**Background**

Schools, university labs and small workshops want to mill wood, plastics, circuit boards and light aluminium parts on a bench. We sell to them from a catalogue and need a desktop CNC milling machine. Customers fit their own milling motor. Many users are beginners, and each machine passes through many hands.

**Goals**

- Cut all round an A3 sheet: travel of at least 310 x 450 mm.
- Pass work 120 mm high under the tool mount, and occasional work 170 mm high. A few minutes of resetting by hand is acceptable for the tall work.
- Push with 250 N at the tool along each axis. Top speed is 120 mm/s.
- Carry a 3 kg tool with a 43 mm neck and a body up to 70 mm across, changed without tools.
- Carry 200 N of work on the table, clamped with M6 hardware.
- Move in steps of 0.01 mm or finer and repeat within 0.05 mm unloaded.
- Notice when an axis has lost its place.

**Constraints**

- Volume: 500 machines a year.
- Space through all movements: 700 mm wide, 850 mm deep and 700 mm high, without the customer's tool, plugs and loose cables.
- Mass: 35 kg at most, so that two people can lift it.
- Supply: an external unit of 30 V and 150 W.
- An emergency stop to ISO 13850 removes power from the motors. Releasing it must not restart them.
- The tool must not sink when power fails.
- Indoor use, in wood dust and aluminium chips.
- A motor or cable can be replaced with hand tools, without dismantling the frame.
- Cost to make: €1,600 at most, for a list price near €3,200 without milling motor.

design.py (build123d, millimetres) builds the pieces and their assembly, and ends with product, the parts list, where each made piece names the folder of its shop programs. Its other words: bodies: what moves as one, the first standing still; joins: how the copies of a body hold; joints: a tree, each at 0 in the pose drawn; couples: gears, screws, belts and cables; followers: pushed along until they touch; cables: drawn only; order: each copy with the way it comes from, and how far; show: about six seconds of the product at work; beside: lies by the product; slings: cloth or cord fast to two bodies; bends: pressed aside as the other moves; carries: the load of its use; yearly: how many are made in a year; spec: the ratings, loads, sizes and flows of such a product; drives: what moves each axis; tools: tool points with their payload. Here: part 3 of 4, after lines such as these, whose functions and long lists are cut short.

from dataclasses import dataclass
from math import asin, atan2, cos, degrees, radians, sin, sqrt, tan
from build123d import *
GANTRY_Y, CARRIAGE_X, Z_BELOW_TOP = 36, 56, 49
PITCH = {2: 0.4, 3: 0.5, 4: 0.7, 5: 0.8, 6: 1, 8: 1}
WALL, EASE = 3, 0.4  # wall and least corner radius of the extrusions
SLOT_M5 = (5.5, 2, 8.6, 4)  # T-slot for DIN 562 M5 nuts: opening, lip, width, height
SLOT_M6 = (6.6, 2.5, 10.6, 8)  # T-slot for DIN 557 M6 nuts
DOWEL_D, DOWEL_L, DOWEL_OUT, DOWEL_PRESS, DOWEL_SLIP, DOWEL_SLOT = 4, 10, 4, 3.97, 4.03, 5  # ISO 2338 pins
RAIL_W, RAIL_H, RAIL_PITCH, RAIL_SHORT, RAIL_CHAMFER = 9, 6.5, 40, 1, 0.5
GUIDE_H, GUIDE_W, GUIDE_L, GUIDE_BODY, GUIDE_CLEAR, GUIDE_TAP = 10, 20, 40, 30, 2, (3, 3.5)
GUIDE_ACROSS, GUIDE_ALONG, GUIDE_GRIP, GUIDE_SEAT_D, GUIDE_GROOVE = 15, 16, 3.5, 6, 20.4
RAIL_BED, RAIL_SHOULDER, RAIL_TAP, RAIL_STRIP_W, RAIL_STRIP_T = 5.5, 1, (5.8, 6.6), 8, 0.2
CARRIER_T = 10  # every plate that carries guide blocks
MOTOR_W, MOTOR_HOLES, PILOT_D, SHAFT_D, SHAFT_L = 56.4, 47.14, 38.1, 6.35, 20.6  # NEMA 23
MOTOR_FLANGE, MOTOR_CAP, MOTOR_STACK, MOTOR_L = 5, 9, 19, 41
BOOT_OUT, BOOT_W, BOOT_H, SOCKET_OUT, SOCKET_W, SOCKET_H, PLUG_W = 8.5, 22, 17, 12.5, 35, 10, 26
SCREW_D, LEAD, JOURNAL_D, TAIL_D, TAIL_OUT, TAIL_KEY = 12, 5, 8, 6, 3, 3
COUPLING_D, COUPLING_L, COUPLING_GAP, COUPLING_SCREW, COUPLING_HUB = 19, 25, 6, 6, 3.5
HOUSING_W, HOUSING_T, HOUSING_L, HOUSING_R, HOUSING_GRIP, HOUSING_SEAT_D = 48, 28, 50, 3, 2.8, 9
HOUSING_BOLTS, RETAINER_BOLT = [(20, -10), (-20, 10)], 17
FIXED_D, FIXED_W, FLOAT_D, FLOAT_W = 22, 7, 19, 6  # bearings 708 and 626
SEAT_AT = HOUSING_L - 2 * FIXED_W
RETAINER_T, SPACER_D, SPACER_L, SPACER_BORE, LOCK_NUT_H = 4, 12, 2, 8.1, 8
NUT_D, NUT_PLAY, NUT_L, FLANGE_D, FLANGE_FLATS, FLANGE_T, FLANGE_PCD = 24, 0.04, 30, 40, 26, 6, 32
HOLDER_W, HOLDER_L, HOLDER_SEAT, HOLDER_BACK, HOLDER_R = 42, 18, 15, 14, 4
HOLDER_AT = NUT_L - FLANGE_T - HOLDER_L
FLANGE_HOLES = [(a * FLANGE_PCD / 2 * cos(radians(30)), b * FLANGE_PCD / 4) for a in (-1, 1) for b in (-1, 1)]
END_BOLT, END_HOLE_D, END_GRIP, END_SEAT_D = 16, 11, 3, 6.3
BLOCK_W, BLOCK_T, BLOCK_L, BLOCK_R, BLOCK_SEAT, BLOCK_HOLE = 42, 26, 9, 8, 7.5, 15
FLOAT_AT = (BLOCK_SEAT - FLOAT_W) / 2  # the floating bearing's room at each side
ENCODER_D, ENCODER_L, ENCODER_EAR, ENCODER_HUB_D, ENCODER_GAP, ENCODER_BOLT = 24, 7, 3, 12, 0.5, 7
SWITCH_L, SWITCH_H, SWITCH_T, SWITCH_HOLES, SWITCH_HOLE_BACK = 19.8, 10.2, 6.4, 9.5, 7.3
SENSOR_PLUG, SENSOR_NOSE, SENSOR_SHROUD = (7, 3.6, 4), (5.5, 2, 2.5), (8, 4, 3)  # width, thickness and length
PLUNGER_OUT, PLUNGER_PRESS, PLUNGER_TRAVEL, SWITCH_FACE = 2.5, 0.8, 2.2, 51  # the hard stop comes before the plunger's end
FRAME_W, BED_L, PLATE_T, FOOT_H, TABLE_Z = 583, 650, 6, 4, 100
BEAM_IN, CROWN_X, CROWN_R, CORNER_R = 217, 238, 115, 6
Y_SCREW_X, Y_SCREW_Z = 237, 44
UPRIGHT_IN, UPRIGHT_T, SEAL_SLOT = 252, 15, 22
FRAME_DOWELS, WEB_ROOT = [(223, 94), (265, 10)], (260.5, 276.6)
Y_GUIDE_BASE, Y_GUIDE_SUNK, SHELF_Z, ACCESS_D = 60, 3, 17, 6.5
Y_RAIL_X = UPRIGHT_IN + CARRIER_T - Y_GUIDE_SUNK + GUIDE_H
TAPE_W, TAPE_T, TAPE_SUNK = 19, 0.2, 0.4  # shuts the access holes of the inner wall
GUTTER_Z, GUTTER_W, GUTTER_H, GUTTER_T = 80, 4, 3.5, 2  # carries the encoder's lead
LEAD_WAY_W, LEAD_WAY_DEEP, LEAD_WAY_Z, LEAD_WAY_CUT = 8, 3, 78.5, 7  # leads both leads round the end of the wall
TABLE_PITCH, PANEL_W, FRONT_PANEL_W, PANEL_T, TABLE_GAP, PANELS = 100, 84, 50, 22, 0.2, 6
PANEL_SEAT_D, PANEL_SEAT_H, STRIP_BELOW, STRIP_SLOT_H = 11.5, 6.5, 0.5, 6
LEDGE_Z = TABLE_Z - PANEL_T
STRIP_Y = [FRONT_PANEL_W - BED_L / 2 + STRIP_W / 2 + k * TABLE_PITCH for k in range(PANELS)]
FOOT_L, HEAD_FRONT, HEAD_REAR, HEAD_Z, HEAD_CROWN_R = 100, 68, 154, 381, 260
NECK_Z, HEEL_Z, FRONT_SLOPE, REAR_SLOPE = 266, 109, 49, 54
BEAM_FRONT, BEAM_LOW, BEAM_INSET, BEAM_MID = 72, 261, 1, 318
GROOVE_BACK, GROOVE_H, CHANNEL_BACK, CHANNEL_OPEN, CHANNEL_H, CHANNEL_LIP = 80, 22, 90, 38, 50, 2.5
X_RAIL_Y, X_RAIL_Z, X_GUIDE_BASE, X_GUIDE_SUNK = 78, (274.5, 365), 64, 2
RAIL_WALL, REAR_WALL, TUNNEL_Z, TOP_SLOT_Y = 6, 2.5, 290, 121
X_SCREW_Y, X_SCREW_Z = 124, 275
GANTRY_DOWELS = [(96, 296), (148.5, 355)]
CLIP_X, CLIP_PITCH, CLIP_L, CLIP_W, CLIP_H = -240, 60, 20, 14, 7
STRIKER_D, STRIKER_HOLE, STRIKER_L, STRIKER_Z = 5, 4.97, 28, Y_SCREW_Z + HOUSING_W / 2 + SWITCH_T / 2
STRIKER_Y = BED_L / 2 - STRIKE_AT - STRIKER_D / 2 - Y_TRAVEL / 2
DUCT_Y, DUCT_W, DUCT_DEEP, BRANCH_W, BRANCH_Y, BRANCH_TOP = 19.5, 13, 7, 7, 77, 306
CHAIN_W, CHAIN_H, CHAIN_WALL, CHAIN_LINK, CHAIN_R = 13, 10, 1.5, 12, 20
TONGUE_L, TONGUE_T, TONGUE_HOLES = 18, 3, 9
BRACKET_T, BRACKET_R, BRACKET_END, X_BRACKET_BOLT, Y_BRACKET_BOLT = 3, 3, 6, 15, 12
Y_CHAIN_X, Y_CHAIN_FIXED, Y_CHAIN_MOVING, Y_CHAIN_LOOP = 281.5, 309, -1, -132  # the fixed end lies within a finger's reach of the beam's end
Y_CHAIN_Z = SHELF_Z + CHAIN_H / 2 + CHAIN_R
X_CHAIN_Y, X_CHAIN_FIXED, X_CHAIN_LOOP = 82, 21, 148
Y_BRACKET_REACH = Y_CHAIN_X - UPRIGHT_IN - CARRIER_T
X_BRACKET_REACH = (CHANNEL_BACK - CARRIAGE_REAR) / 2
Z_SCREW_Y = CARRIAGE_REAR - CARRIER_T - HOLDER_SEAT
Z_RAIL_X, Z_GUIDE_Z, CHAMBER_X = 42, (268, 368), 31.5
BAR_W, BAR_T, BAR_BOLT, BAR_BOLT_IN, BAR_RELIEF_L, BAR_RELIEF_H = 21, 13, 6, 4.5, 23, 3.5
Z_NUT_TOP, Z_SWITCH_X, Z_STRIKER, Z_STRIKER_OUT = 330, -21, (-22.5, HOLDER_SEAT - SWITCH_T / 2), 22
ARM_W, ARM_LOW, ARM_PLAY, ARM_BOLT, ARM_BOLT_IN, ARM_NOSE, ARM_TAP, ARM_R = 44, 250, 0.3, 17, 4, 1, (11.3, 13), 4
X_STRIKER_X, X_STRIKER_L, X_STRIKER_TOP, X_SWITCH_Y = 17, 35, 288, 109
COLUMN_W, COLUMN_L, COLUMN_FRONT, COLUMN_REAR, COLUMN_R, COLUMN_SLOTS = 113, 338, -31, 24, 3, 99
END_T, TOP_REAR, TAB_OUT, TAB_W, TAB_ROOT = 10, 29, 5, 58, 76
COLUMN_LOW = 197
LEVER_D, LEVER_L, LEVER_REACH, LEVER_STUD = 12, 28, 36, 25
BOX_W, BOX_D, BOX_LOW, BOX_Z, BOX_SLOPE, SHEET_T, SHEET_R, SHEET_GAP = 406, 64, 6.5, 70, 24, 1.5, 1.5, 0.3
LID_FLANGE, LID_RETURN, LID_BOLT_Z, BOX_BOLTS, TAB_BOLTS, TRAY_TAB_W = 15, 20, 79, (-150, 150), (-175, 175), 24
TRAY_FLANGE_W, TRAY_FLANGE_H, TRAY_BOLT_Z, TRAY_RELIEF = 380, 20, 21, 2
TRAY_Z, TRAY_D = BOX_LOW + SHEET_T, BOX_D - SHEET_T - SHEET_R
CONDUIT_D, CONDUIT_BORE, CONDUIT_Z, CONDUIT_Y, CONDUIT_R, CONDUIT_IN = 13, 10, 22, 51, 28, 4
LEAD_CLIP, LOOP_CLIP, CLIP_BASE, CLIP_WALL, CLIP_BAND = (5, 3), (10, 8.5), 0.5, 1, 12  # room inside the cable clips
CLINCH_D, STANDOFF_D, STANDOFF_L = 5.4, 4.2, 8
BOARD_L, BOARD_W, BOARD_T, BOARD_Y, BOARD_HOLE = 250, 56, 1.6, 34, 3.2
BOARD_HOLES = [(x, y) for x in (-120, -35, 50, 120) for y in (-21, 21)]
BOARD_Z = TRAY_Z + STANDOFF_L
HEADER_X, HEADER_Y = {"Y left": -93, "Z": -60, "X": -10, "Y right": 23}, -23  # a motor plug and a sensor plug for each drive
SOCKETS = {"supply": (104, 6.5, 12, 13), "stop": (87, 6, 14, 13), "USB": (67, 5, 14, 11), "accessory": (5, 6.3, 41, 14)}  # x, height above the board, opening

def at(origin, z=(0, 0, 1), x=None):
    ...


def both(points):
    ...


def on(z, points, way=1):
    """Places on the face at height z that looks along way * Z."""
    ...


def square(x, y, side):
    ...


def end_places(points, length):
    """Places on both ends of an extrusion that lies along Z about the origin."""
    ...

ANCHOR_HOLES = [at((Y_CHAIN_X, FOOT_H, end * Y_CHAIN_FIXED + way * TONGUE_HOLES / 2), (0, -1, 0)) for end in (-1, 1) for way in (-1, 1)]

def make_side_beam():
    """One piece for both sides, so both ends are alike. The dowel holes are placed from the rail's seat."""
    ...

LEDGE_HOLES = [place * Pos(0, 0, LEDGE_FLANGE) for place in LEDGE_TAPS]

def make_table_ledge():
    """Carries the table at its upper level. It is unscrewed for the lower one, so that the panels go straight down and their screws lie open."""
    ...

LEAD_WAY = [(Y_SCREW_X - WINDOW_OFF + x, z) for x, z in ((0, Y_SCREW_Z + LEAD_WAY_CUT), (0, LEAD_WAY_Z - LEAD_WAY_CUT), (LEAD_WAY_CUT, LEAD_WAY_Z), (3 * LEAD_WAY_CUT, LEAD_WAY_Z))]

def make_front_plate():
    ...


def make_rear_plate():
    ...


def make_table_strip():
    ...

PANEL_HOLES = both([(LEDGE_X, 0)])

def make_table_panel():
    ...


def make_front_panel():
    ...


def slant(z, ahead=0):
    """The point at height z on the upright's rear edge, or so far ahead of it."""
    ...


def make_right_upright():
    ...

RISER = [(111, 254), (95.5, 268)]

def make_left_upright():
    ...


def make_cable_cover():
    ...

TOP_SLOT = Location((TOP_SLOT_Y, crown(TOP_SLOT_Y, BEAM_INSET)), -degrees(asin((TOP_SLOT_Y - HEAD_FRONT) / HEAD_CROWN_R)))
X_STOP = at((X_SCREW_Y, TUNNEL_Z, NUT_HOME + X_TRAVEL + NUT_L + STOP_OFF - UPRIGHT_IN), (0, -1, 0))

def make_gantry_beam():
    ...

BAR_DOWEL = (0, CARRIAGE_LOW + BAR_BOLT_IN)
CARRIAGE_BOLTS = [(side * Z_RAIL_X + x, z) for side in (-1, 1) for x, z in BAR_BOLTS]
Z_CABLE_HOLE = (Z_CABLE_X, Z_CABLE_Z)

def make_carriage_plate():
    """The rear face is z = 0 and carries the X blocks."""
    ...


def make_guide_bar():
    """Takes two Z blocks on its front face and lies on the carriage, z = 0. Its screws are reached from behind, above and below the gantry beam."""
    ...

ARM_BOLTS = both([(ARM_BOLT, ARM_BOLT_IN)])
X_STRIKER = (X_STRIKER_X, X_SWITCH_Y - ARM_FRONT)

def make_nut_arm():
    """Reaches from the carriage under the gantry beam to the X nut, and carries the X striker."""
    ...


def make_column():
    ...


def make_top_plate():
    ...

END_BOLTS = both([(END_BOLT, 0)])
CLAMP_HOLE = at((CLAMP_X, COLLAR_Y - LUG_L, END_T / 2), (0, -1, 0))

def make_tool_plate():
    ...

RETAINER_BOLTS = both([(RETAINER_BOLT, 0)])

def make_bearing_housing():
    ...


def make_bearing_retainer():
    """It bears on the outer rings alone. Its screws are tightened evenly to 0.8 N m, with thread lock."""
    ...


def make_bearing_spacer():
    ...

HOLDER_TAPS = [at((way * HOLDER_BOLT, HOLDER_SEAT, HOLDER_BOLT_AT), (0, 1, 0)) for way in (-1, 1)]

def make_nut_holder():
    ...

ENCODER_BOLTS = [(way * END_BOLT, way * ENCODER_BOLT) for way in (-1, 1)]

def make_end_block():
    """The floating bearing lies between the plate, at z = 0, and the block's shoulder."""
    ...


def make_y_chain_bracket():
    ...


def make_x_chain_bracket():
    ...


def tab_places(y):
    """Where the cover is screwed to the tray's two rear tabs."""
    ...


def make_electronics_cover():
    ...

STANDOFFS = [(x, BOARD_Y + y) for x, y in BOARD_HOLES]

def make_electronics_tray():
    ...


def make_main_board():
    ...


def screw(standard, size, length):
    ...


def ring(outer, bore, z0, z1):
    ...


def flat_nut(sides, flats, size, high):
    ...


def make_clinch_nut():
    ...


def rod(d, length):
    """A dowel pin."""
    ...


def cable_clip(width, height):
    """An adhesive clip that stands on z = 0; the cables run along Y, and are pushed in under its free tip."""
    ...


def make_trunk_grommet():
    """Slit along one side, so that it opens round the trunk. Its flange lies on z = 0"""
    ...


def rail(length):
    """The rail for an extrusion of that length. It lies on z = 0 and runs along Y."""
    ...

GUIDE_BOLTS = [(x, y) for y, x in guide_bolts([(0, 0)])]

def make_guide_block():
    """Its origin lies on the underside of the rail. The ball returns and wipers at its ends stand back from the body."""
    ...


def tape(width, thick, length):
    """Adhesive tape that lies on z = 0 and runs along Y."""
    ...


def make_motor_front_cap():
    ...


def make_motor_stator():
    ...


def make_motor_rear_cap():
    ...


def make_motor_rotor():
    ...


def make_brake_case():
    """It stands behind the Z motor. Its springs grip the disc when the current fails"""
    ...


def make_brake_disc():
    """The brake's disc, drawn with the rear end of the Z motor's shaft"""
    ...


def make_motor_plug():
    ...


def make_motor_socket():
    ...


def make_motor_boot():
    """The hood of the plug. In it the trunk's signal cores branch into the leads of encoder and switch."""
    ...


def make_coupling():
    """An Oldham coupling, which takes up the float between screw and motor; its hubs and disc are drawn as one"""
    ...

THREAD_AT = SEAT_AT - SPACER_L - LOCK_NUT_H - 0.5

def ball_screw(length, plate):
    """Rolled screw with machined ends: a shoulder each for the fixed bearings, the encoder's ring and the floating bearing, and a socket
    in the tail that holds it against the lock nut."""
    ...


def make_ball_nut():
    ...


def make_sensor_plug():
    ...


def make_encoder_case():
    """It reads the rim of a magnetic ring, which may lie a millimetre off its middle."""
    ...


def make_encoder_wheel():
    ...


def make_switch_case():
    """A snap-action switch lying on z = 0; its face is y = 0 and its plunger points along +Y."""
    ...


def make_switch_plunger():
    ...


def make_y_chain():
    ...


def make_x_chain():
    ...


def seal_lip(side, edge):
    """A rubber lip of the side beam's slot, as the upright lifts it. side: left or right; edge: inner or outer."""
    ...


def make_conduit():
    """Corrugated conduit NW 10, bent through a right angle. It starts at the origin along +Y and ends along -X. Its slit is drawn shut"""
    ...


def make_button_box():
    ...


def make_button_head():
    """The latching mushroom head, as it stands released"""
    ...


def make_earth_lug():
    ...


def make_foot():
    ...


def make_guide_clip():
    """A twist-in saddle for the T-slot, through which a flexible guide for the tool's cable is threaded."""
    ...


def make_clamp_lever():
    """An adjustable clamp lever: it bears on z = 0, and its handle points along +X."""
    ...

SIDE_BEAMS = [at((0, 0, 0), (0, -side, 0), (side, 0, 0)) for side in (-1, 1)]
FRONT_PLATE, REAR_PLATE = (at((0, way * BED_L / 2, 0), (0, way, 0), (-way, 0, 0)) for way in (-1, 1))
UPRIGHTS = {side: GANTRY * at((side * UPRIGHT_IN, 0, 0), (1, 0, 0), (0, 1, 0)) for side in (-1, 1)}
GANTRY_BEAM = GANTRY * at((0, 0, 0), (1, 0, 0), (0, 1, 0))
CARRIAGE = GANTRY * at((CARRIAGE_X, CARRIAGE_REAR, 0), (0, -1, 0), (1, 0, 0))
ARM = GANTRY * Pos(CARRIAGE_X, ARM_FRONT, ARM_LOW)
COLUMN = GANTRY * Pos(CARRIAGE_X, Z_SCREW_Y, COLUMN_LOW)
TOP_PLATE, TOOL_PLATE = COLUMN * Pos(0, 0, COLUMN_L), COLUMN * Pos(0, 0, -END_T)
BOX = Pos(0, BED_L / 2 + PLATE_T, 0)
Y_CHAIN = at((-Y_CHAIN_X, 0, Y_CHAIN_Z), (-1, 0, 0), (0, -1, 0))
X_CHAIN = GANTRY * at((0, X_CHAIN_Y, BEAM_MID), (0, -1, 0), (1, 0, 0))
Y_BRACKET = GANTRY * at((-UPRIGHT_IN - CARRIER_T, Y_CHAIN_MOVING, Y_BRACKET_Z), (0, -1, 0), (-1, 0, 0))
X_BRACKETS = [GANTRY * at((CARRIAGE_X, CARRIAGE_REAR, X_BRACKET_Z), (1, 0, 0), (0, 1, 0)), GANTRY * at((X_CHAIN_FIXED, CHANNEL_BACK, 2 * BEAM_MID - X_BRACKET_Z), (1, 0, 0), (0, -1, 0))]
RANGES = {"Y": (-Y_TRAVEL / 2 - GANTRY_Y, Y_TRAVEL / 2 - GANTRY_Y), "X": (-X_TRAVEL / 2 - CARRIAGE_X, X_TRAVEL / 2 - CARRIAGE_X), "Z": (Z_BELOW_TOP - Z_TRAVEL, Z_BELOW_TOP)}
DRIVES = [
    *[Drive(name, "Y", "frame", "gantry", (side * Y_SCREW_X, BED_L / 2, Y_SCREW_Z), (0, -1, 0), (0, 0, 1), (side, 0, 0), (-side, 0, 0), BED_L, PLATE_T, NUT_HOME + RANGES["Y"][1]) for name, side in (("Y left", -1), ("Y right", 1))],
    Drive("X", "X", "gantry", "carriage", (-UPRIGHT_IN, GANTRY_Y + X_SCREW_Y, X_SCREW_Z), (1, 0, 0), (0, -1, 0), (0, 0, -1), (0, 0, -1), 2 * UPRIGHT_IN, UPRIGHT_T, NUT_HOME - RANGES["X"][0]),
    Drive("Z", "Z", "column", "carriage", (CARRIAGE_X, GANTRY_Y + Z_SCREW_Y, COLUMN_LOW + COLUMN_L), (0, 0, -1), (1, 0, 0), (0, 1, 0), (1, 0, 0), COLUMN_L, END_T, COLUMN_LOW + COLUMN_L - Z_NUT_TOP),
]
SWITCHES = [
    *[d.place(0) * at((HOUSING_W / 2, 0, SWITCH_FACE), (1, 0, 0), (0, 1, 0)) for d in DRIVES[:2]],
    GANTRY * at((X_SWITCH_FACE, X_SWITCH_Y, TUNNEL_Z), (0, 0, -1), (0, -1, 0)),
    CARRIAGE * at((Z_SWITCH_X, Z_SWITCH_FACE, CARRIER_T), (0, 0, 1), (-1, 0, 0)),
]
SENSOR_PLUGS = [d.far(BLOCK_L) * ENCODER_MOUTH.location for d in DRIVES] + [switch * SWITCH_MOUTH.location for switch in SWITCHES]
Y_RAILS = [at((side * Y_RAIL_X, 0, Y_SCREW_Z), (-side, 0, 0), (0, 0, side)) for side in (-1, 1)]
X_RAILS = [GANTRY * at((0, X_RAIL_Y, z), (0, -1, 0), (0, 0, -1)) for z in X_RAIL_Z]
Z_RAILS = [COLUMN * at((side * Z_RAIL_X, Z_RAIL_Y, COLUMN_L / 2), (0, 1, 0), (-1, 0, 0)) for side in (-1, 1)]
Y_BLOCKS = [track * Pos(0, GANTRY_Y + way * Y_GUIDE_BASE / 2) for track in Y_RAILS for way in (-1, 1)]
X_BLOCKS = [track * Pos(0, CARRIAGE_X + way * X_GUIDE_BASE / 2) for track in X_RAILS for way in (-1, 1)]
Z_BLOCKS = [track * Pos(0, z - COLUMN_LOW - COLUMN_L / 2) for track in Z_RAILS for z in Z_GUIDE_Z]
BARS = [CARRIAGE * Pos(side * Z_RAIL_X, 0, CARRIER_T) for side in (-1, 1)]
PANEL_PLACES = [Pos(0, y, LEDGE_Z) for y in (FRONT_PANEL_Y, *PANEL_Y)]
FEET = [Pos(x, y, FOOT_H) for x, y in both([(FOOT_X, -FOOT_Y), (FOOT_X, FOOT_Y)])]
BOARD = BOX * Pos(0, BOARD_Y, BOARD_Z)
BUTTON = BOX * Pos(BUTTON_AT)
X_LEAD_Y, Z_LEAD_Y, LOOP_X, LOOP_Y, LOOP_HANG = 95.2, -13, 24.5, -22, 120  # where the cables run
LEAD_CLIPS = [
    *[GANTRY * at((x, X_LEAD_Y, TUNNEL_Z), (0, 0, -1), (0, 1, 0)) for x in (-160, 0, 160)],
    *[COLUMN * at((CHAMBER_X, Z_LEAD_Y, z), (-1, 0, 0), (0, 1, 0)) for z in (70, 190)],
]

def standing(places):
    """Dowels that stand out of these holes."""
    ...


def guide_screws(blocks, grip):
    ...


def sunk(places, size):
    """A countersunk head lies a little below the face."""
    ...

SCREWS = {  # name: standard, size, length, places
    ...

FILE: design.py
    "Guide screw": ("ISO4762", 3, 6, guide_screws(Y_BLOCKS + X_BLOCKS, GUIDE_GRIP)),
    "Z guide screw": ("ISO4762", 3, 12, guide_screws(Z_BLOCKS, BAR_T - BAR_RELIEF_H)),
    "Bar screw": ("ISO4762", 4, 20, [CARRIAGE * place for place in on(0, CARRIAGE_BOLTS, -1)]),
    "Motor screw": ("ISO4762", 4, 10, [d.motor() * place for d in DRIVES for place in on(-MOTOR_FLANGE, square(0, 0, MOTOR_HOLES), -1)]),
    "Housing screw": ("ISO7380", 4, 12, [d.place(0) * place for d in DRIVES for place in on(-HOUSING_GRIP, HOUSING_BOLTS, -1)]),
    "Retainer screw": ("ISO7380", 4, 12, [d.place(0) * place for d in DRIVES for place in on(HOUSING_L + RETAINER_T, RETAINER_BOLTS)]),
    "Flange screw": ("ISO7380", 3, 12, [d.holder() * place for d in DRIVES for place in on(HOLDER_L + FLANGE_T, FLANGE_HOLES)]),
    "Holder screw": ("ISO10642", 4, 20, sunk([d.holder() * place * Pos(0, 0, CARRIER_T) for d in DRIVES for place in HOLDER_TAPS], 4)),
    "End screw": ("ISO4762", 3, 10, [d.far(0) * place for d in DRIVES for place in on(-END_GRIP, END_BOLTS, -1)]),
    "Encoder screw": ("ISO7380", 3, 8, [d.far(BLOCK_L) * place for d in DRIVES for place in on(ENCODER_EAR, ENCODER_BOLTS)]),
    "Switch screw": ("ISO4762", 2, 10, [switch * place for switch in SWITCHES for place in on(SWITCH_T, both([(SWITCH_HOLES / 2, -SWITCH_HOLE_BACK)]))]),
    "Arm screw": ("ISO7380", 5, 20, [ARM * place for place in on(0, ARM_BOLTS, -1)]),
    "Stop screw": ("ISO4762", 5, 8, [GANTRY_BEAM * X_STOP]),
    "Bracket screw": ("ISO7380", 3, 8, [bracket * at((BRACKET_T, -bolt, way * TONGUE_HOLES / 2), (1, 0, 0)) for bracket, bolt in zip((Y_BRACKET, *X_BRACKETS), (Y_BRACKET_BOLT, X_BRACKET_BOLT, X_BRACKET_BOLT)) for way in (-1, 1)]),
    "Chain screw": ("ISO10642", 3, 6, sunk([Y_BRACKET * at((Y_BRACKET_REACH, -BRACKET_T - TONGUE_T, way * TONGUE_HOLES / 2), (0, -1, 0)) for way in (-1, 1)]
                                           + [bracket * at((X_BRACKET_REACH, TONGUE_T, way * TONGUE_HOLES / 2), (0, 1, 0)) for bracket in X_BRACKETS for way in (-1, 1)], 3)),
    "Anchor screw": ("ISO7380", 3, 6, [beam * place * Pos(0, 0, FOOT_H + WALL - SHELF_Z) for beam, rear in zip(SIDE_BEAMS, (ANCHOR_HOLES[2:], ANCHOR_HOLES[:2])) for place in rear]),
    "Ledge screw": ("ISO7380", 4, 10, [beam * place for beam in SIDE_BEAMS for place in LEDGE_HOLES]),
    "Table screw": ("ISO4762", 6, 25, [board * place for board in PANEL_PLACES for place in on(PANEL_T - PANEL_SEAT_H, PANEL_HOLES)]),
    "Box screw": ("ISO7380", 4, 6, [BOX * at((x, SHEET_T, z), (0, 1, 0)) for z in (TRAY_BOLT_Z, LID_BOLT_Z) for x in BOX_BOLTS] + [BOX * place for place in tab_places(BOX_D)]),
    "Board screw": ("ISO7380", 3, 6, [BOARD * place for place in on(BOARD_T, BOARD_HOLES)]),
}


def copies(piece, places):
    return [place * piece for place in places]


def screws(name):
    *sizes, places = SCREWS[name]
    return copies(screw(*sizes), places)


if __name__ == "__main__":
    motors = [d.motor() for d in DRIVES]
    fixed_bearings = [d.place(SEAT_AT + k * FIXED_W) for d in DRIVES for k in range(2)]
    floating_bearings = [d.far(FLOAT_AT) for d in DRIVES]
    dowel = rod(DOWEL_D, DOWEL_L)
    assembly = Compound(children=[
        *copies(make_side_beam(), SIDE_BEAMS),  # Side beam
        *copies(make_table_ledge(), SIDE_BEAMS),  # Table ledge
        *copies(tape(TAPE_W, TAPE_T, BED_L - RAIL_SHORT), [track * Pos(0, 0, Y_RAIL_X - BEAM_IN - TAPE_SUNK) for track in Y_RAILS]),  # Beam tape
        *copies(dowel, standing([beam * place for beam in SIDE_BEAMS for place in end_places(FRAME_DOWELS, BED_L)])),  # Frame dowel
        FRONT_PLATE * make_front_plate(),  # Front plate-1
        REAR_PLATE * make_rear_plate(),  # Rear plate-1
        Location() * seal_lip(-1, -1),  # Left inner lip-1
        Location() * seal_lip(-1, 1),  # Left outer lip-1
        Location() * seal_lip(1, -1),  # Right inner lip-1
        Location() * seal_lip(1, 1),  # Right outer lip-1
        *copies(make_foot(), FEET),  # Foot
        *copies(flat_nut(4, 8, 5, 2.7), [place * Pos(0, 0, SLOT_M5[1]) for place in FEET]),  # Foot nut
        PANEL_PLACES[0] * make_front_panel(),  # Front panel-1
        *copies(make_table_panel(), PANEL_PLACES[1:]),  # Table panel
        *copies(make_table_strip(), [at((0, y, LEDGE_Z), (1, 0, 0), (0, 1, 0)) for y in STRIP_Y]),  # Table strip
        *copies(flat_nut(4, 10, 6, 5), [board * place for board in PANEL_PLACES for place in on(-SLOT_M6[1] - 5, PANEL_HOLES)]),  # Table nut
        UPRIGHTS[-1] * make_left_upright(),  # Left upright-1
        UPRIGHTS[1] * make_right_upright(),  # Right upright-1
        UPRIGHTS[-1] * make_cable_cover(),  # Cable cover-1
        *copies(rail(BED_L), Y_RAILS),  # Y rail
        *copies(rail(2 * UPRIGHT_IN), X_RAILS),  # X rail
        *copies(rail(COLUMN_L), Z_RAILS),  # Z rail
        *copies(tape(RAIL_STRIP_W, RAIL_STRIP_T, 2 * UPRIGHT_IN - RAIL_SHORT), [track * Pos(0, 0, RAIL_H) for track in X_RAILS]),  # Rail strip
        *copies(make_guide_block(), Y_BLOCKS + X_BLOCKS + Z_BLOCKS),  # Guide block
        *copies(make_guide_bar(), BARS),  # Guide bar
        *copies(dowel, standing([strap * place for strap in BARS for place in on(0, [BAR_DOWEL], -1)])),  # Bar dowel
        *copies(dowel, standing([GANTRY_BEAM * place for place in end_places(GANTRY_DOWELS, 2 * UPRIGHT_IN)])),  # Gantry dowel
        TOOL_PLATE * Pos(*Z_STRIKER, END_T + Z_STRIKER_OUT - STRIKER_L) * rod(STRIKER_D, STRIKER_L),  # Z striker-1
        ARM * Pos(*X_STRIKER, X_STRIKER_TOP - X_STRIKER_L - ARM_LOW) * rod(STRIKER_D, X_STRIKER_L),  # X striker-1
        *copies(rod(STRIKER_D, STRIKER_L), [UPRIGHTS[side] * at((STRIKER_Y, STRIKER_Z, side * (CARRIER_T - 1)), (0, 0, -side)) for side in (-1, 1)]),  # Striker
        GANTRY_BEAM * make_gantry_beam(),  # Gantry beam-1
        *copies(make_guide_clip(), [GANTRY_BEAM * TOP_SLOT * Pos(0, 0, CLIP_X + k * CLIP_PITCH) for k in range(3)]),  # Guide clip
        CARRIAGE * make_carriage_plate(),  # Carriage plate-1
        ARM * make_nut_arm(),  # Nut arm-1
        COLUMN * Pos(0, 0, COLUMN_L / 2) * make_column(),  # Column-1
        TOP_PLATE * make_top_plate(),  # Top plate-1
        TOOL_PLATE * make_tool_plate(),  # Tool plate-1
        TOOL_PLATE * at(CLAMP_HOLE.position, (0, -1, 0), (-1, 0, 0)) * make_clamp_lever(),  # Clamp lever-1
        *copies(make_motor_front_cap(), motors),  # Motor front cap
        *copies(make_motor_stator(), motors),  # Motor stator
        *copies(make_motor_rear_cap(), motors),  # Motor rear cap
        *copies(make_motor_rotor(), motors),  # Motor rotor
        motors[3] * make_brake_case(),  # Brake case-1
        motors[3] * make_brake_disc(),  # Brake disc-1
        *copies(make_motor_socket(), motors),  # Motor socket
        *copies(make_motor_plug(), motors),  # Motor plug
        *copies(make_motor_boot(), motors),  # Motor boot
        *copies(make_coupling(), [d.place(COUPLING_GAP - d.plate) for d in DRIVES]),  # Coupling
        *copies(make_bearing_housing(), [d.place(0) for d in DRIVES]),  # Bearing housing
        *copies(ring(12.5, JOURNAL_D, 0, FIXED_W), fixed_bearings),  # Fixed bearing inner ring
        *copies(ring(FIXED_D, 13, 0, FIXED_W), fixed_bearings),  # Fixed bearing outer ring
        *copies(make_bearing_retainer(), [d.place(HOUSING_L) for d in DRIVES]),  # Bearing retainer
        *copies(make_bearing_spacer(), [d.place(SEAT_AT - SPACER_L) for d in DRIVES]),  # Bearing spacer
        *copies(flat_nut(6, 13, JOURNAL_D, LOCK_NUT_H), [d.place(SEAT_AT - SPACER_L - LOCK_NUT_H) for d in DRIVES]),  # Lock nut
        *copies(ball_screw(BED_L, PLATE_T), [d.place(0) for d in DRIVES[:2]]),  # Y ball screw
        DRIVES[2].place(0) * ball_screw(2 * UPRIGHT_IN, UPRIGHT_T),  # X ball screw-1
        DRIVES[3].place(0) * ball_screw(COLUMN_L, END_T),  # Z ball screw-1
        *copies(make_ball_nut(), [d.holder() * Pos(0, 0, -HOLDER_AT) for d in DRIVES]),  # Ball nut
        *copies(make_nut_holder(), [d.holder() for d in DRIVES]),  # Nut holder
        *copies(make_end_block(), [d.far(0) for d in DRIVES]),  # End block
        *copies(ring(10.2, TAIL_D, 0, FLOAT_W), floating_bearings),  # Floating bearing inner ring
        *copies(ring(FLOAT_D, 10.7, 0, FLOAT_W), floating_bearings),  # Floating bearing outer ring
        *copies(make_encoder_case(), [d.far(BLOCK_L) for d in DRIVES]),  # Encoder case
        *copies(make_encoder_wheel(), [d.far(BLOCK_L) for d in DRIVES]),  # Encoder wheel
        *copies(make_switch_case(), SWITCHES),  # Home switch
        *copies(make_switch_plunger(), SWITCHES),  # Switch plunger
        *copies(make_sensor_plug(), SENSOR_PLUGS),  # Sensor plug
        Y_CHAIN * make_y_chain(),  # Y cable chain-1
        X_CHAIN * make_x_chain(),  # X cable chain-1
        Y_BRACKET * make_y_chain_bracket(),  # Y chain bracket-1
        *copies(make_x_chain_bracket(), X_BRACKETS),  # X chain bracket
        *copies(make_conduit(), [at((side * Y_CHAIN_X, BED_L / 2, CONDUIT_Z), (0, 0, side), (side, 0, 0)) for side in (-1, 1)]),  # Conduit
        *copies(cable_clip(*LEAD_CLIP), LEAD_CLIPS),  # Lead clip
        COLUMN * at((LOOP_X, COLUMN_FRONT + WALL, COLUMN_L - LOOP_HANG + CLIP_BAND), (0, 1, 0), (1, 0, 0)) * cable_clip(*LOOP_CLIP),  # Loop clip-1
        CARRIAGE * Pos(Z_CABLE_HOLE) * make_trunk_grommet(),  # Trunk grommet-1
        SIDE_BEAMS[1] * Pos(Y_CHAIN_X, SHELF_Z, -Y_CHAIN_FIXED) * make_earth_lug(),  # Earth lug-1
        BOX * make_electronics_tray(),  # Electronics tray-1
        BOX * make_electronics_cover(),  # Electronics cover-1
        BOARD * make_main_board(),  # Main board-1

        *copies(ring(STANDOFF_D, 3, 0, STANDOFF_L), [BOX * place for place in on(TRAY_Z, STANDOFFS)]),  # Standoff
        *copies(make_clinch_nut(), [BOX * place * Rot(180, 0, 0) for place in tab_places(BOX_D - 2 * SHEET_T)]),  # Clinch nut
        BUTTON * make_button_box(),  # Stop button box-1
        BUTTON * make_button_head(),  # Stop button head-1
        *screws("Frame screw M6"),  # Frame screw M6
        *screws("Frame screw M5"),  # Frame screw M5
        *screws("Gantry screw"),  # Gantry screw
        *screws("Column screw"),  # Column screw
        *screws("Y rail screw"),  # Y rail screw
        *screws("X rail screw"),  # X rail screw
        *screws("Z rail screw"),  # Z rail screw
        *screws("Guide screw"),  # Guide screw
        *screws("Z guide screw"),  # Z guide screw
        *screws("Bar screw"),  # Bar screw
        *screws("Motor screw"),  # Motor screw
        *screws("Housing screw"),  # Housing screw
        *screws("Retainer screw"),  # Retainer screw
        *screws("Flange screw"),  # Flange screw
        *screws("Holder screw"),  # Holder screw
        *screws("End screw"),  # End screw
        *screws("Encoder screw"),  # Encoder screw
        *screws("Switch screw"),  # Switch screw
        *screws("Arm screw"),  # Arm screw
        *screws("Stop screw"),  # Stop screw
        *screws("Bracket screw"),  # Bracket screw
        *screws("Chain screw"),  # Chain screw
        *screws("Anchor screw"),  # Anchor screw
        *screws("Ledge screw"),  # Ledge screw
        *screws("Table screw"),  # Table screw
        *screws("Box screw"),  # Box screw
        *screws("Board screw"),  # Board screw
    ])


# ================================================================ the product
def each(name, *numbers):
    return [f"{name}-{n}" for n in numbers]


def some(name, first, count):
    return each(name, *range(first, first + count))


def share(name, k, count):
    """The copies that belong to drive k, of which each drive has so many."""
    return some(name, k * count + 1, count)


def every(name):
    return some(name, 1, len(SCREWS[name][-1]))


def of(k, *names):
    return [f"{name}-{k + 1}" for name in names]


def spot(place):
    return [round(v, 3) for v in place.position]


def way_of(place, local=(0, 0, 1)):
    return [round(v, 6) for v in (place * Pos(local)).position - place.position]


def made(name, material, finish, **more):
    return {name: {"folder": name.lower().replace(" ", "_"), "material": material, "finish": finish, **more}}


def bought(unit, finish=None, material=None, grams=None, **more):
    facts = {"bought": unit, "finish": finish, "material": material, "grams": grams, **more}
    return {key: value for key, value in facts.items() if value is not None}


def thread(male, size, start, end):
    return {"male": male, "d": size, "pitch": PITCH[size], "from": list(start), "to": list(end)}


ORANGE, BLACK, WHITE = "#f28416 paint", "black plastic", "white plastic"
PROFILE, PLATE = "aluminium 6063-T6", "aluminium 6061-T6"
MOTOR = "NEMA 23 stepper motor 30 V 2 A 0.55 N m with socket, the one for Z with a power-off brake 24 V 5 W 0.5 N m on its rear shaft"
BALL_SCREW = "ball screw 12 x 5 with preloaded flanged nut and wipers, ends and flange flats machined to order"
FIXED_BEARING = "angular contact ball bearing 708, 8 x 22 x 7, sealed, ground for light preload back to back"
ENCODER = "magnetic incremental kit encoder 5 V 400 lines, open collector, push-on ring, with socket"
SWITCH = "subminiature snap-action micro switch 30 V 1 A, long-travel plunger, with socket"
MOTOR_LEAD, STOP_BUTTON = "motor plug with boot", "emergency stop button in a box, latching, normally closed, 24 V 3 A, with cable and plug"
LOCK_THREAD = [thread(True, JOURNAL_D, (0, 0, THREAD_AT), (0, 0, SEAT_AT - 1))]
PIECES = {
    **made("Side beam", PROFILE, "aluminium"), **made("Gantry beam", PROFILE, "aluminium"), **made("Column", PROFILE, "aluminium"), **made("Table strip", PROFILE, "aluminium"), **made("Table ledge", PROFILE, "aluminium"),
    **made("Front plate", PLATE, ORANGE), **made("Rear plate", PLATE, ORANGE), **made("Left upright", PLATE, ORANGE), **made("Right upright", PLATE, ORANGE),
    **made("Top plate", PLATE, ORANGE), **made("Tool plate", PLATE, ORANGE), **made("Cable cover", "aluminium 5052-H32", ORANGE),
    **made("Table panel", "MDF", "#fbfaf6 paint"), **made("Front panel", "MDF", "#fbfaf6 paint"),
    **made("Carriage plate", PLATE, "aluminium"), **made("Nut arm", PLATE, "aluminium"), **made("Nut holder", PLATE, "aluminium"), **made("Guide bar", PLATE, "aluminium"),
    **made("Bearing housing", PLATE, "aluminium"), **made("End block", PLATE, "aluminium"),
    **made("Bearing retainer", "structural steel S355", "zinc steel"), **made("Bearing spacer", "free-cutting steel 11SMnPb30", "blackened steel"),
    **made("Y chain bracket", "steel DC01", "zinc steel"), **made("X chain bracket", "steel DC01", "zinc steel"),
    **made("Electronics tray", "steel DC01", ORANGE), **made("Electronics cover", "steel DC01", ORANGE), **made("Main board", "FR4", "green plastic"),
    **{f"{side} {edge} lip": bought("rubber sealing lip, cut to 650", "black rubber", "rubber EPDM", 14, flexible=True) for side in ("Left", "Right") for edge in ("inner", "outer")},
    "Foot": bought("rubber foot 25 x 4 with M5 stud", "black rubber", "rubber NBR", 5, threads=[thread(True, 5, (0, 0, 0), (0, 0, 5))]),
    "Foot nut": bought("square nut DIN 562 M5", "zinc steel", "steel", 1, threads=[thread(False, 5, (0, 0, 0), (0, 0, 2.7))]),
    "Table nut": bought("square nut DIN 557 M6", "zinc steel", "steel", 3, threads=[thread(False, 6, (0, 0, 0), (0, 0, 5))]),
    **dict.fromkeys(("Striker", "Z striker"), bought(f"ISO2338 {STRIKER_D}x{STRIKER_L}")),
    "X striker": bought(f"ISO2338 {STRIKER_D}x{X_STRIKER_L}"),
    **dict.fromkeys(("Frame dowel", "Gantry dowel", "Bar dowel"), bought(f"ISO2338 {DOWEL_D}x{DOWEL_L}")),
    **{f"{axis} rail": bought(f"miniature profile rail size 9, hardened and ground, holes at {RAIL_PITCH}, cut to {length - RAIL_SHORT}", "steel", "bearing steel 100Cr6", round(0.38 * length))
       for axis, length in (("Y", BED_L), ("X", 2 * UPRIGHT_IN), ("Z", COLUMN_L))},
    "Guide block": bought("linear ball guide block MGN9H, light preload, retained balls, with wipers", "steel", "bearing steel 100Cr6", 26,
                          threads=[thread(False, 3, (x, y, GUIDE_H), (x, y, GUIDE_H - GUIDE_TAP[0])) for x, y in GUIDE_BOLTS]),
    "Rail strip": bought("self-adhesive steel cover tape for rails, 8 x 0.2", "steel", "stainless spring steel 301", 6, flexible=True),
    "Beam tape": bought("self-adhesive aluminium tape 19 x 0.2", "aluminium", "aluminium", 6, flexible=True),
    "Lead clip": bought("self-adhesive cable clip 5 x 3", BLACK, "PA6", 0.3), "Loop clip": bought("self-adhesive cable clamp 10 x 8.5", BLACK, "PA6", 0.7),
    "Trunk grommet": bought("slit strain-relief grommet for a 10 x 16 slot", "black rubber", "rubber NBR", 1.5),
    "Guide clip": bought("twist-in cable tie clip for T-slots", WHITE, "PA6", 2),
    "Clamp lever": bought("adjustable clamp lever M5 x 25", BLACK, "zinc", 28, threads=[thread(True, 5, (0, 0, 0), (0, 0, -LEVER_STUD))]),
    "Motor front cap": bought(MOTOR, "aluminium", "aluminium", 85),
    "Motor stator": bought(MOTOR, "#26262a paint", "steel", 240),
    "Motor rear cap": bought(MOTOR, "aluminium", "aluminium", 75),
    "Motor rotor": bought(MOTOR, "steel", "steel", 85),
    "Brake case": bought(MOTOR, "blackened steel", "steel", 280),
    "Brake disc": bought(MOTOR, "steel", "steel", 30),
    "Motor socket": bought(MOTOR, BLACK, "PA6", 5),
    "Motor plug": bought(MOTOR_LEAD, WHITE, "PA6", 3),
    "Motor boot": bought(MOTOR_LEAD, BLACK, "PA6", 4),
    "Coupling": bought("Oldham clamp coupling 19 x 25, bores 6.35, disc bored through 8, no backlash, 1.7 N m", "aluminium", "aluminium", 16),
    "Fixed bearing inner ring": bought(FIXED_BEARING, "steel", "bearing steel 100Cr6", 4), "Fixed bearing outer ring": bought(FIXED_BEARING, "steel", "bearing steel 100Cr6", 8),
    "Floating bearing inner ring": bought("BEARING 626"), "Floating bearing outer ring": bought("BEARING 626"),
    "Lock nut": bought("self-locking nut DIN 985 M8 x 1", "zinc steel", "steel", 5, threads=[thread(False, JOURNAL_D, (0, 0, 0), (0, 0, LOCK_NUT_H))]),
    "Y ball screw": bought(BALL_SCREW, "steel", "hardened shaft steel", 500, threads=LOCK_THREAD),
    "X ball screw": bought(BALL_SCREW, "steel", "hardened shaft steel", 380, threads=LOCK_THREAD),
    "Z ball screw": bought(BALL_SCREW, "steel", "hardened shaft steel", 245, threads=LOCK_THREAD),
    "Ball nut": bought(BALL_SCREW, "steel", "steel", 100),
    "Encoder case": bought(ENCODER, BLACK, "PBT-GF30", 9), "Encoder wheel": bought(ENCODER, "aluminium", "aluminium", 3),
    "Sensor plug": bought("keyed crimp plug, 4 poles at 1.25", WHITE, "PA6", 0.2),
    "Stop button box": bought(STOP_BUTTON, "yellow plastic", "ABS", 110), "Stop button head": bought(STOP_BUTTON, "red plastic", "PA6", 15),
    "Home switch": bought(SWITCH, BLACK, "PBT-GF30", 1.5), "Switch plunger": bought(SWITCH, "red plastic", "acetal (POM)", 0.1),
    "Y cable chain": bought("snap-open cable chain 10 x 7 R20, end pieces with tie combs and M3 inserts", BLACK, "PA6", 50, flexible=True, threads=[thread(False, 3, (way * TONGUE_HOLES / 2 - Y_CHAIN_FIXED, -CHAIN_R - CHAIN_H / 2, 0), (way * TONGUE_HOLES / 2 - Y_CHAIN_FIXED, TONGUE_T - CHAIN_R - CHAIN_H / 2, 0)) for way in (-1, 1)]),
    "X cable chain": bought("snap-open cable chain 10 x 7 R20, end pieces with tie combs", BLACK, "PA6", 22, flexible=True),
    "Conduit": bought("slit corrugated conduit NW 10", BLACK, "PA6", 6, flexible=True),
    "Earth lug": bought("earth terminal with two M3 threads", "brass", "brass", 3, threads=[thread(False, 3, (0, 0, way * TONGUE_HOLES / 2), (0, TONGUE_T, way * TONGUE_HOLES / 2)) for way in (-1, 1)]),
    "Standoff": bought(f"STANDOFF M3x{STANDOFF_L}"), "Clinch nut": bought("CLINCH M4"),
    # Screws on gantry, carriage, column and drives are set with medium threadlocker.
    **{name: bought(f"{standard} M{size}x{length}", "blackened steel" if name == "End screw" else "zinc steel") for name, (standard, size, length, _) in SCREWS.items()},
}

# ---------------------------------------------------------------- bodies and joints
SCREW_OF = ["Y ball screw-1", "Y ball screw-2", "X ball screw-1", "Z ball screw-1"]
STRIKER_OF = ["Striker-1", "Striker-2", "X striker-1", "Z striker-1"]
SWITCH_ON = ["frame", "frame", "gantry", "carriage"]
MOTOR_PARTS = ("Motor front cap", "Motor stator", "Motor rear cap", "Motor socket")

BODIES = {
    "frame": ["Rear plate-1"],
    "gantry": ["Left upright-1", "Right upright-1", "Cable cover-1", "Gantry beam-1", "Stop screw-1", "Y chain bracket-1", "X chain bracket-2", "X cable chain-1", *some("Striker", 1, 2), *some("Guide clip", 1, 3),
               *some("X rail", 1, 2), *some("Rail strip", 1, 2), *every("X rail screw"), *some("Guide block", 1, 4), *share("Guide screw", 0, 16), *some("Lead clip", 1, 3), *some("Gantry dowel", 1, 4),
               *every("Gantry screw"), *each("Bracket screw", 1, 2, 5, 6), *each("Chain screw", 1, 2, 5, 6)],
    "carriage": ["Carriage plate-1", "Nut arm-1", "X striker-1", "Trunk grommet-1", "X chain bracket-1", *some("Guide block", 5, 8), *share("Guide screw", 1, 16), *every("Z guide screw"),
                 *some("Guide bar", 1, 2), *some("Bar dowel", 1, 2), *every("Bar screw"), *every("Arm screw"), *each("Bracket screw", 3, 4), *each("Chain screw", 3, 4)],
    "column": ["Column-1", "Brake case-1", "Top plate-1", "Tool plate-1", "Z striker-1", "Clamp lever-1", "Loop clip-1", *some("Z rail", 1, 2), *every("Z rail screw"), *some("Lead clip", 4, 2), *every("Column screw")],
}
# Hard stops, just beyond each travel: Y, nuts on retainers and feet on the front plate; X, nut on retainer and on the stop screw; Z, the
# column's end plates on the carriage. Z's last 58 mm are for the table's lower level; at the upper level a soft limit ends the travel there.
JOINTS = [
    {"name": "Y", "type": "slide", "on": "frame", "moves": "gantry", "at": [Y_SCREW_X, GANTRY_Y, Y_SCREW_Z], "axis": [0, 1, 0], "range": RANGES["Y"]},
    {"name": "X", "type": "slide", "on": "gantry", "moves": "carriage", "at": [CARRIAGE_X, GANTRY_Y + X_RAIL_Y, BEAM_MID], "axis": [1, 0, 0], "range": RANGES["X"]},
    {"name": "Z", "type": "slide", "on": "carriage", "moves": "column", "at": [CARRIAGE_X, GANTRY_Y + Z_SCREW_Y, Z_NUT_TOP], "axis": [0, 0, 1], "range": RANGES["Z"]},
]
JOINS = [
    *[[pin, plate, "press"] for pin, plate in zip(STRIKER_OF, ("Left upright-1", "Right upright-1", "Nut arm-1", "Tool plate-1"))],
    *[[pin, "Gantry beam-1", "press"] for pin in some("Gantry dowel", 1, 4)],
    *[[pin, *of(k, "Side beam"), "press"] for k in range(2) for pin in share("Frame dowel", k, 4)],
    *[[*of(k, "Bar dowel", "Guide bar"), "press"] for k in range(2)],
    *[[*of(k, *pair), "glue"] for k in range(2) for pair in (("Beam tape", "Side beam"), ("Rail strip", "X rail"))],
    *[[clip, "Gantry beam-1", "glue"] for clip in some("Lead clip", 1, 3)], *[[clip, "Column-1", "glue"] for clip in [*some("Lead clip", 4, 2), "Loop clip-1"]],
    ["Cable cover-1", "Left upright-1", "glue"],  # transfer tape; it peels off to change a cable
    ["Trunk grommet-1", "Carriage plate-1", "press"],
    *[[clip, "Gantry beam-1", "clamp"] for clip in some("Guide clip", 1, 3)],
    *[[part, "Electronics tray-1", "press"] for part in some("Standoff", 1, len(BOARD_HOLES)) + some("Clinch nut", 1, 2)],
    *[[conduit, wall, "press"] for conduit in some("Conduit", 1, 2) for wall in ("Rear plate-1", "Electronics tray-1")],  # its ribs also catch behind each wall
]
COUPLES, FOLLOWERS = [], []
for k, d in enumerate(DRIVES):
    BODIES[d.carrier] += [*of(k, *MOTOR_PARTS, "Motor plug", "Motor boot", "Bearing housing", "Bearing retainer", "End block", "Floating bearing outer ring", "Encoder case", "Sensor plug"),
                          *share("Motor screw", k, 4), *[part for name in ("Fixed bearing outer ring", "Housing screw", "Retainer screw", "End screw", "Encoder screw") for part in share(name, k, 2)]]
    BODIES[d.rider] += [*of(k, "Ball nut", "Nut holder"), *share("Flange screw", k, 4), *share("Holder screw", k, 2)]
    BODIES[SWITCH_ON[k]] += [*of(k, "Home switch"), *of(k + len(DRIVES), "Sensor plug"), *share("Switch screw", k, 2)]
    spindle, plunger = f"{d.name} screw", f"{d.name} home switch"
    BODIES[spindle] = [SCREW_OF[k], *of(k, "Motor rotor", "Coupling", "Bearing spacer", "Lock nut", "Floating bearing inner ring", "Encoder wheel"), *share("Fixed bearing inner ring", k, 2)]
    BODIES[plunger] = of(k, "Switch plunger")
    JOINTS.append({"name": spindle, "type": "hinge", "on": d.carrier, "moves": spindle, "at": list(d.origin), "axis": list(d.axis)})
    JOINTS.append({"name": plunger, "type": "slide", "on": SWITCH_ON[k], "moves": plunger, "at": spot(SWITCHES[k] * Pos(0, 0, SWITCH_T / 2)), "axis": way_of(SWITCHES[k], (0, -1, 0)), "range": [0, PLUNGER_TRAVEL]})
    FOLLOWERS.append({"joint": plunger, "between": [*of(k, "Switch plunger"), STRIKER_OF[k]], "toward": -1})
    # right-hand screws: turned about its axis, a screw draws its nut toward the motor
    COUPLES.append({"follows": spindle, "drive": d.joint, "ratio": (360 if d.joint == "Y" else -360) / LEAD, "between": [SCREW_OF[k], *of(k, "Ball nut")], "unit": True})
    JOINS += [[*of(k, "Coupling", "Motor rotor"), "clamp"], [*of(k, "Coupling"), SCREW_OF[k], "clamp"], [*of(k, "Motor plug", "Motor socket"), "press"],  # the plug also latches
              [*of(k, "Sensor plug", "Encoder case"), "press"], [*of(k + len(DRIVES), "Sensor plug"), *of(k, "Home switch"), "press"],
              *[[part, SCREW_OF[k], "press"] for part in of(k, "Floating bearing inner ring", "Encoder wheel") + share("Fixed bearing inner ring", k, 2)]]
BODIES["Z screw"].append("Brake disc-1")


# ---------------------------------------------------------------- cables
TRUNK_D, LEAD_D, TRUNK_R, LEAD_R, TRUNK_OFF, LEAD_OFF = 4.5, 2, 14, 6, 2.3, 1.6


def run(body, radius, *points):
    """A cable's way on one body: straight runs between the points, joined by bends of that radius."""
    line = [Vector(p) for p in points]
    ways = [(b - a).normalized() for a, b in zip(line, line[1:])]
    marks = [(line[0], ways[0])]
    for corner, before, after in zip(line[1:], ways, ways[1:]):
        reach = radius * tan(radians(before.get_angle(after)) / 2)
        middle = corner + (after - before).normalized() * (sqrt(radius**2 + reach**2) - radius)
        marks += [(corner - before * reach, before), (middle, (before + after).normalized()), (corner + after * reach, after)]
    marks.append((line[-1], ways[-1]))
    marks = [mark for mark, following in zip(marks, marks[1:]) if (mark[0] - following[0]).length > 0.5] + marks[-1:]
    return [[body, [round(v, 2) for v in point], [round(v, 4) for v in heading]] for point, heading in marks]


def hairpin(fixed, moving, start, heading, end):
    """The half turn in which a cable passes from one body to the next."""
    start, heading, end = Vector(start), Vector(heading), Vector(end)
    apex = (start + end) / 2 + heading * (end - start).length / 2
    return [[fixed, list(start), list(heading)], [fixed, list(apex), list((end - start).normalized())], [moving, list(end), list(-heading)]]


def cable(name, d, *parts, finish="black rubber"):
    return {"name": name, "d": d, "finish": finish, "through": [mark for part in parts for mark in part]}


BOX_Y, HEADER_Z = BED_L / 2 + PLATE_T, BOARD_Z + BOARD_T + 7
HEADER_ROW = BOX_Y + BOARD_Y + HEADER_Y
DUCT_X, BOOT_IN, BOOT_OFF = -UPRIGHT_IN - DUCT_DEEP + 3, BOOT_H - 3, (MOTOR_W + BOOT_OUT) / 2
PLUG_ENDS = [(place * Pos(0, 0, SENSOR_PLUG[2])).position for place in SENSOR_PLUGS]  # four encoders, then four switches


def to_gantry(name, off, rise, swing):
    """From a plug on the board through conduit, side beam and Y chain into the foot of the left upright."""
    x, y, upper = -Y_CHAIN_X + off, BOX_Y + CONDUIT_Y - off, Y_CHAIN_Z + CHAIN_R
    foot_y = GANTRY_Y + DUCT_Y - off
    return (run("frame", TRUNK_R, (HEADER_X[name], HEADER_ROW, HEADER_Z), (HEADER_X[name], HEADER_ROW, rise), (-130, HEADER_ROW + 12 - 2 * off, rise), (-180, y, CONDUIT_Z), (-BOX_W / 2, y, CONDUIT_Z))
            + run("frame", CONDUIT_R - off, (-BOX_W / 2 - 10, y, CONDUIT_Z), (x, y, CONDUIT_Z), (x, Y_CHAIN_FIXED, CONDUIT_Z))
            + hairpin("frame", "gantry", (x, Y_CHAIN_LOOP, CONDUIT_Z), (0, -1, 0), (x, Y_CHAIN_LOOP, upper))
            + run("gantry", TRUNK_R - 0.5, (x, GANTRY_Y - TONGUE_L, upper), (x, foot_y - swing, upper), (DUCT_X, foot_y, upper), (DUCT_X, foot_y, HEEL_Z - 20)))


def in_duct(*points):
    return [(DUCT_X, GANTRY_Y + y, z) for y, z in points]


def y_leads(k, side):
    """The encoder's lead climbs into the gutter. At the rear plate it and the switch's lead go round the beam's wall into the motor's boot."""
    hand, gutter, over = DRIVES[k].name, BEAM_IN + WALL + GUTTER_W - LEAD_D / 2, GUTTER_Z + GUTTER_H + 3
    encoder, switch, lip, rear = PLUG_ENDS[k], PLUG_ENDS[k + len(DRIVES)], gutter + LEAD_D / 2 + GUTTER_T + LEAD_OFF, BED_L / 2 + LEAD_WAY_DEEP - LEAD_D / 2

    def to_boot(x, z, off):
        (down, _), (_, knee), (turn, _), _ = LEAD_WAY
        return [(x, rear, z), (turn - off, rear, z), (down - 0.5 - off, rear, knee + off), (down - 0.5 - off, rear, Y_SCREW_Z), (down - 0.5 - off, BOX_Y + BOOT_IN, Y_SCREW_Z)]

    def lead(name, *points):
        return cable(f"{hand} {name}", LEAD_D, run("frame", LEAD_R, *[(side * x, y, z) for x, y, z in points]))

    high, low = GUTTER_Z + LEAD_D / 2, GUTTER_Z - GUTTER_T - LEAD_OFF
    return [lead("encoder", (Y_SCREW_X, encoder.Y, encoder.Z), (Y_SCREW_X, encoder.Y, encoder.Z + LEAD_R), (lip, encoder.Y, low), (lip, encoder.Y, over), (gutter, encoder.Y + 20, over),
                 (gutter, encoder.Y + 45, high), *to_boot(gutter, high, LEAD_OFF)),
            lead("home switch", (Y_SCREW_X, switch.Y, switch.Z), (Y_SCREW_X, switch.Y + LEAD_R, switch.Z), (gutter + 2, rear - 2 * LEAD_R, low), *to_boot(gutter + 2, low, -LEAD_OFF)),
            cable(f"{hand} trunk", TRUNK_D, run("frame", TRUNK_R, (side * (Y_SCREW_X - MOTOR_W / 2 - BOOT_OUT), HEADER_ROW, Y_SCREW_Z), (HEADER_X[hand], HEADER_ROW, Y_SCREW_Z), (HEADER_X[hand], HEADER_ROW, HEADER_Z)))]


def to_x_boot(off):
    """Along the tunnel's roof, past the bearing housing, down the riser and through the left upright."""
    y, roof, low, end = GANTRY_Y + X_LEAD_Y + off, TUNNEL_Z - LEAD_OFF, RISER[1][1] + off, GANTRY_Y + X_SCREW_Y + 1 + 2 * off
    return [(-200, y, roof), (-235, y, low), (DUCT_X, y, low), (DUCT_X, end, X_SCREW_Z - BOOT_OFF), (-UPRIGHT_IN - UPRIGHT_T - BOOT_IN, end, X_SCREW_Z - BOOT_OFF)]


def in_column(*points):
    return [(CARRIAGE_X + x, GANTRY_Y + Z_SCREW_Y + y, z) for x, y, z in points]


def to_z_boot(x0, y0, y, early=0):
    """Between the bearing housing and the column's right chamber, and through the top plate."""
    x = (HOUSING_W / 2 + CHAMBER_X) / 2 + 0.5
    return in_column((x0, y0, COLUMN_TOP - 94 - early), (x, y, COLUMN_TOP - 45 - early), (x, y, COLUMN_TOP - 3), (BOOT_OFF, y, COLUMN_TOP + END_T), (BOOT_OFF, y, COLUMN_TOP + END_T + BOOT_IN))


def z_loop(x0, x1, y):
    """The loop that hangs inside the column's front wall and rises into the Z motor's boot."""
    low = COLUMN_LOW + 64
    return (hairpin("carriage", "column", *in_column((x0, LOOP_Y, low)), (0, 0, -1), *in_column((x1, LOOP_Y, low)))
            + run("column", 2 * TRUNK_R, *in_column((x1, LOOP_Y, COLUMN_TOP - LOOP_HANG)), *to_z_boot(x1, LOOP_Y, y)))


CHANNEL_Y, LEAD_APART = GANTRY_Y + X_CHAIN_Y, 1.1
CHANNEL_FLOOR = BEAM_MID - CHANNEL_H / 2
_, _, X_ENCODER, Z_ENCODER, _, _, X_SWITCH, Z_SWITCH = PLUG_ENDS
X_BOOT = slant(X_SCREW_Z - BOOT_OFF, FOOT_L / 2 - DUCT_Y - TRUNK_OFF)
Z_LEAD_X, COLUMN_TOP, STOP_SOCKET = CHAMBER_X - LEAD_OFF, COLUMN_LOW + COLUMN_L, SOCKETS["stop"]
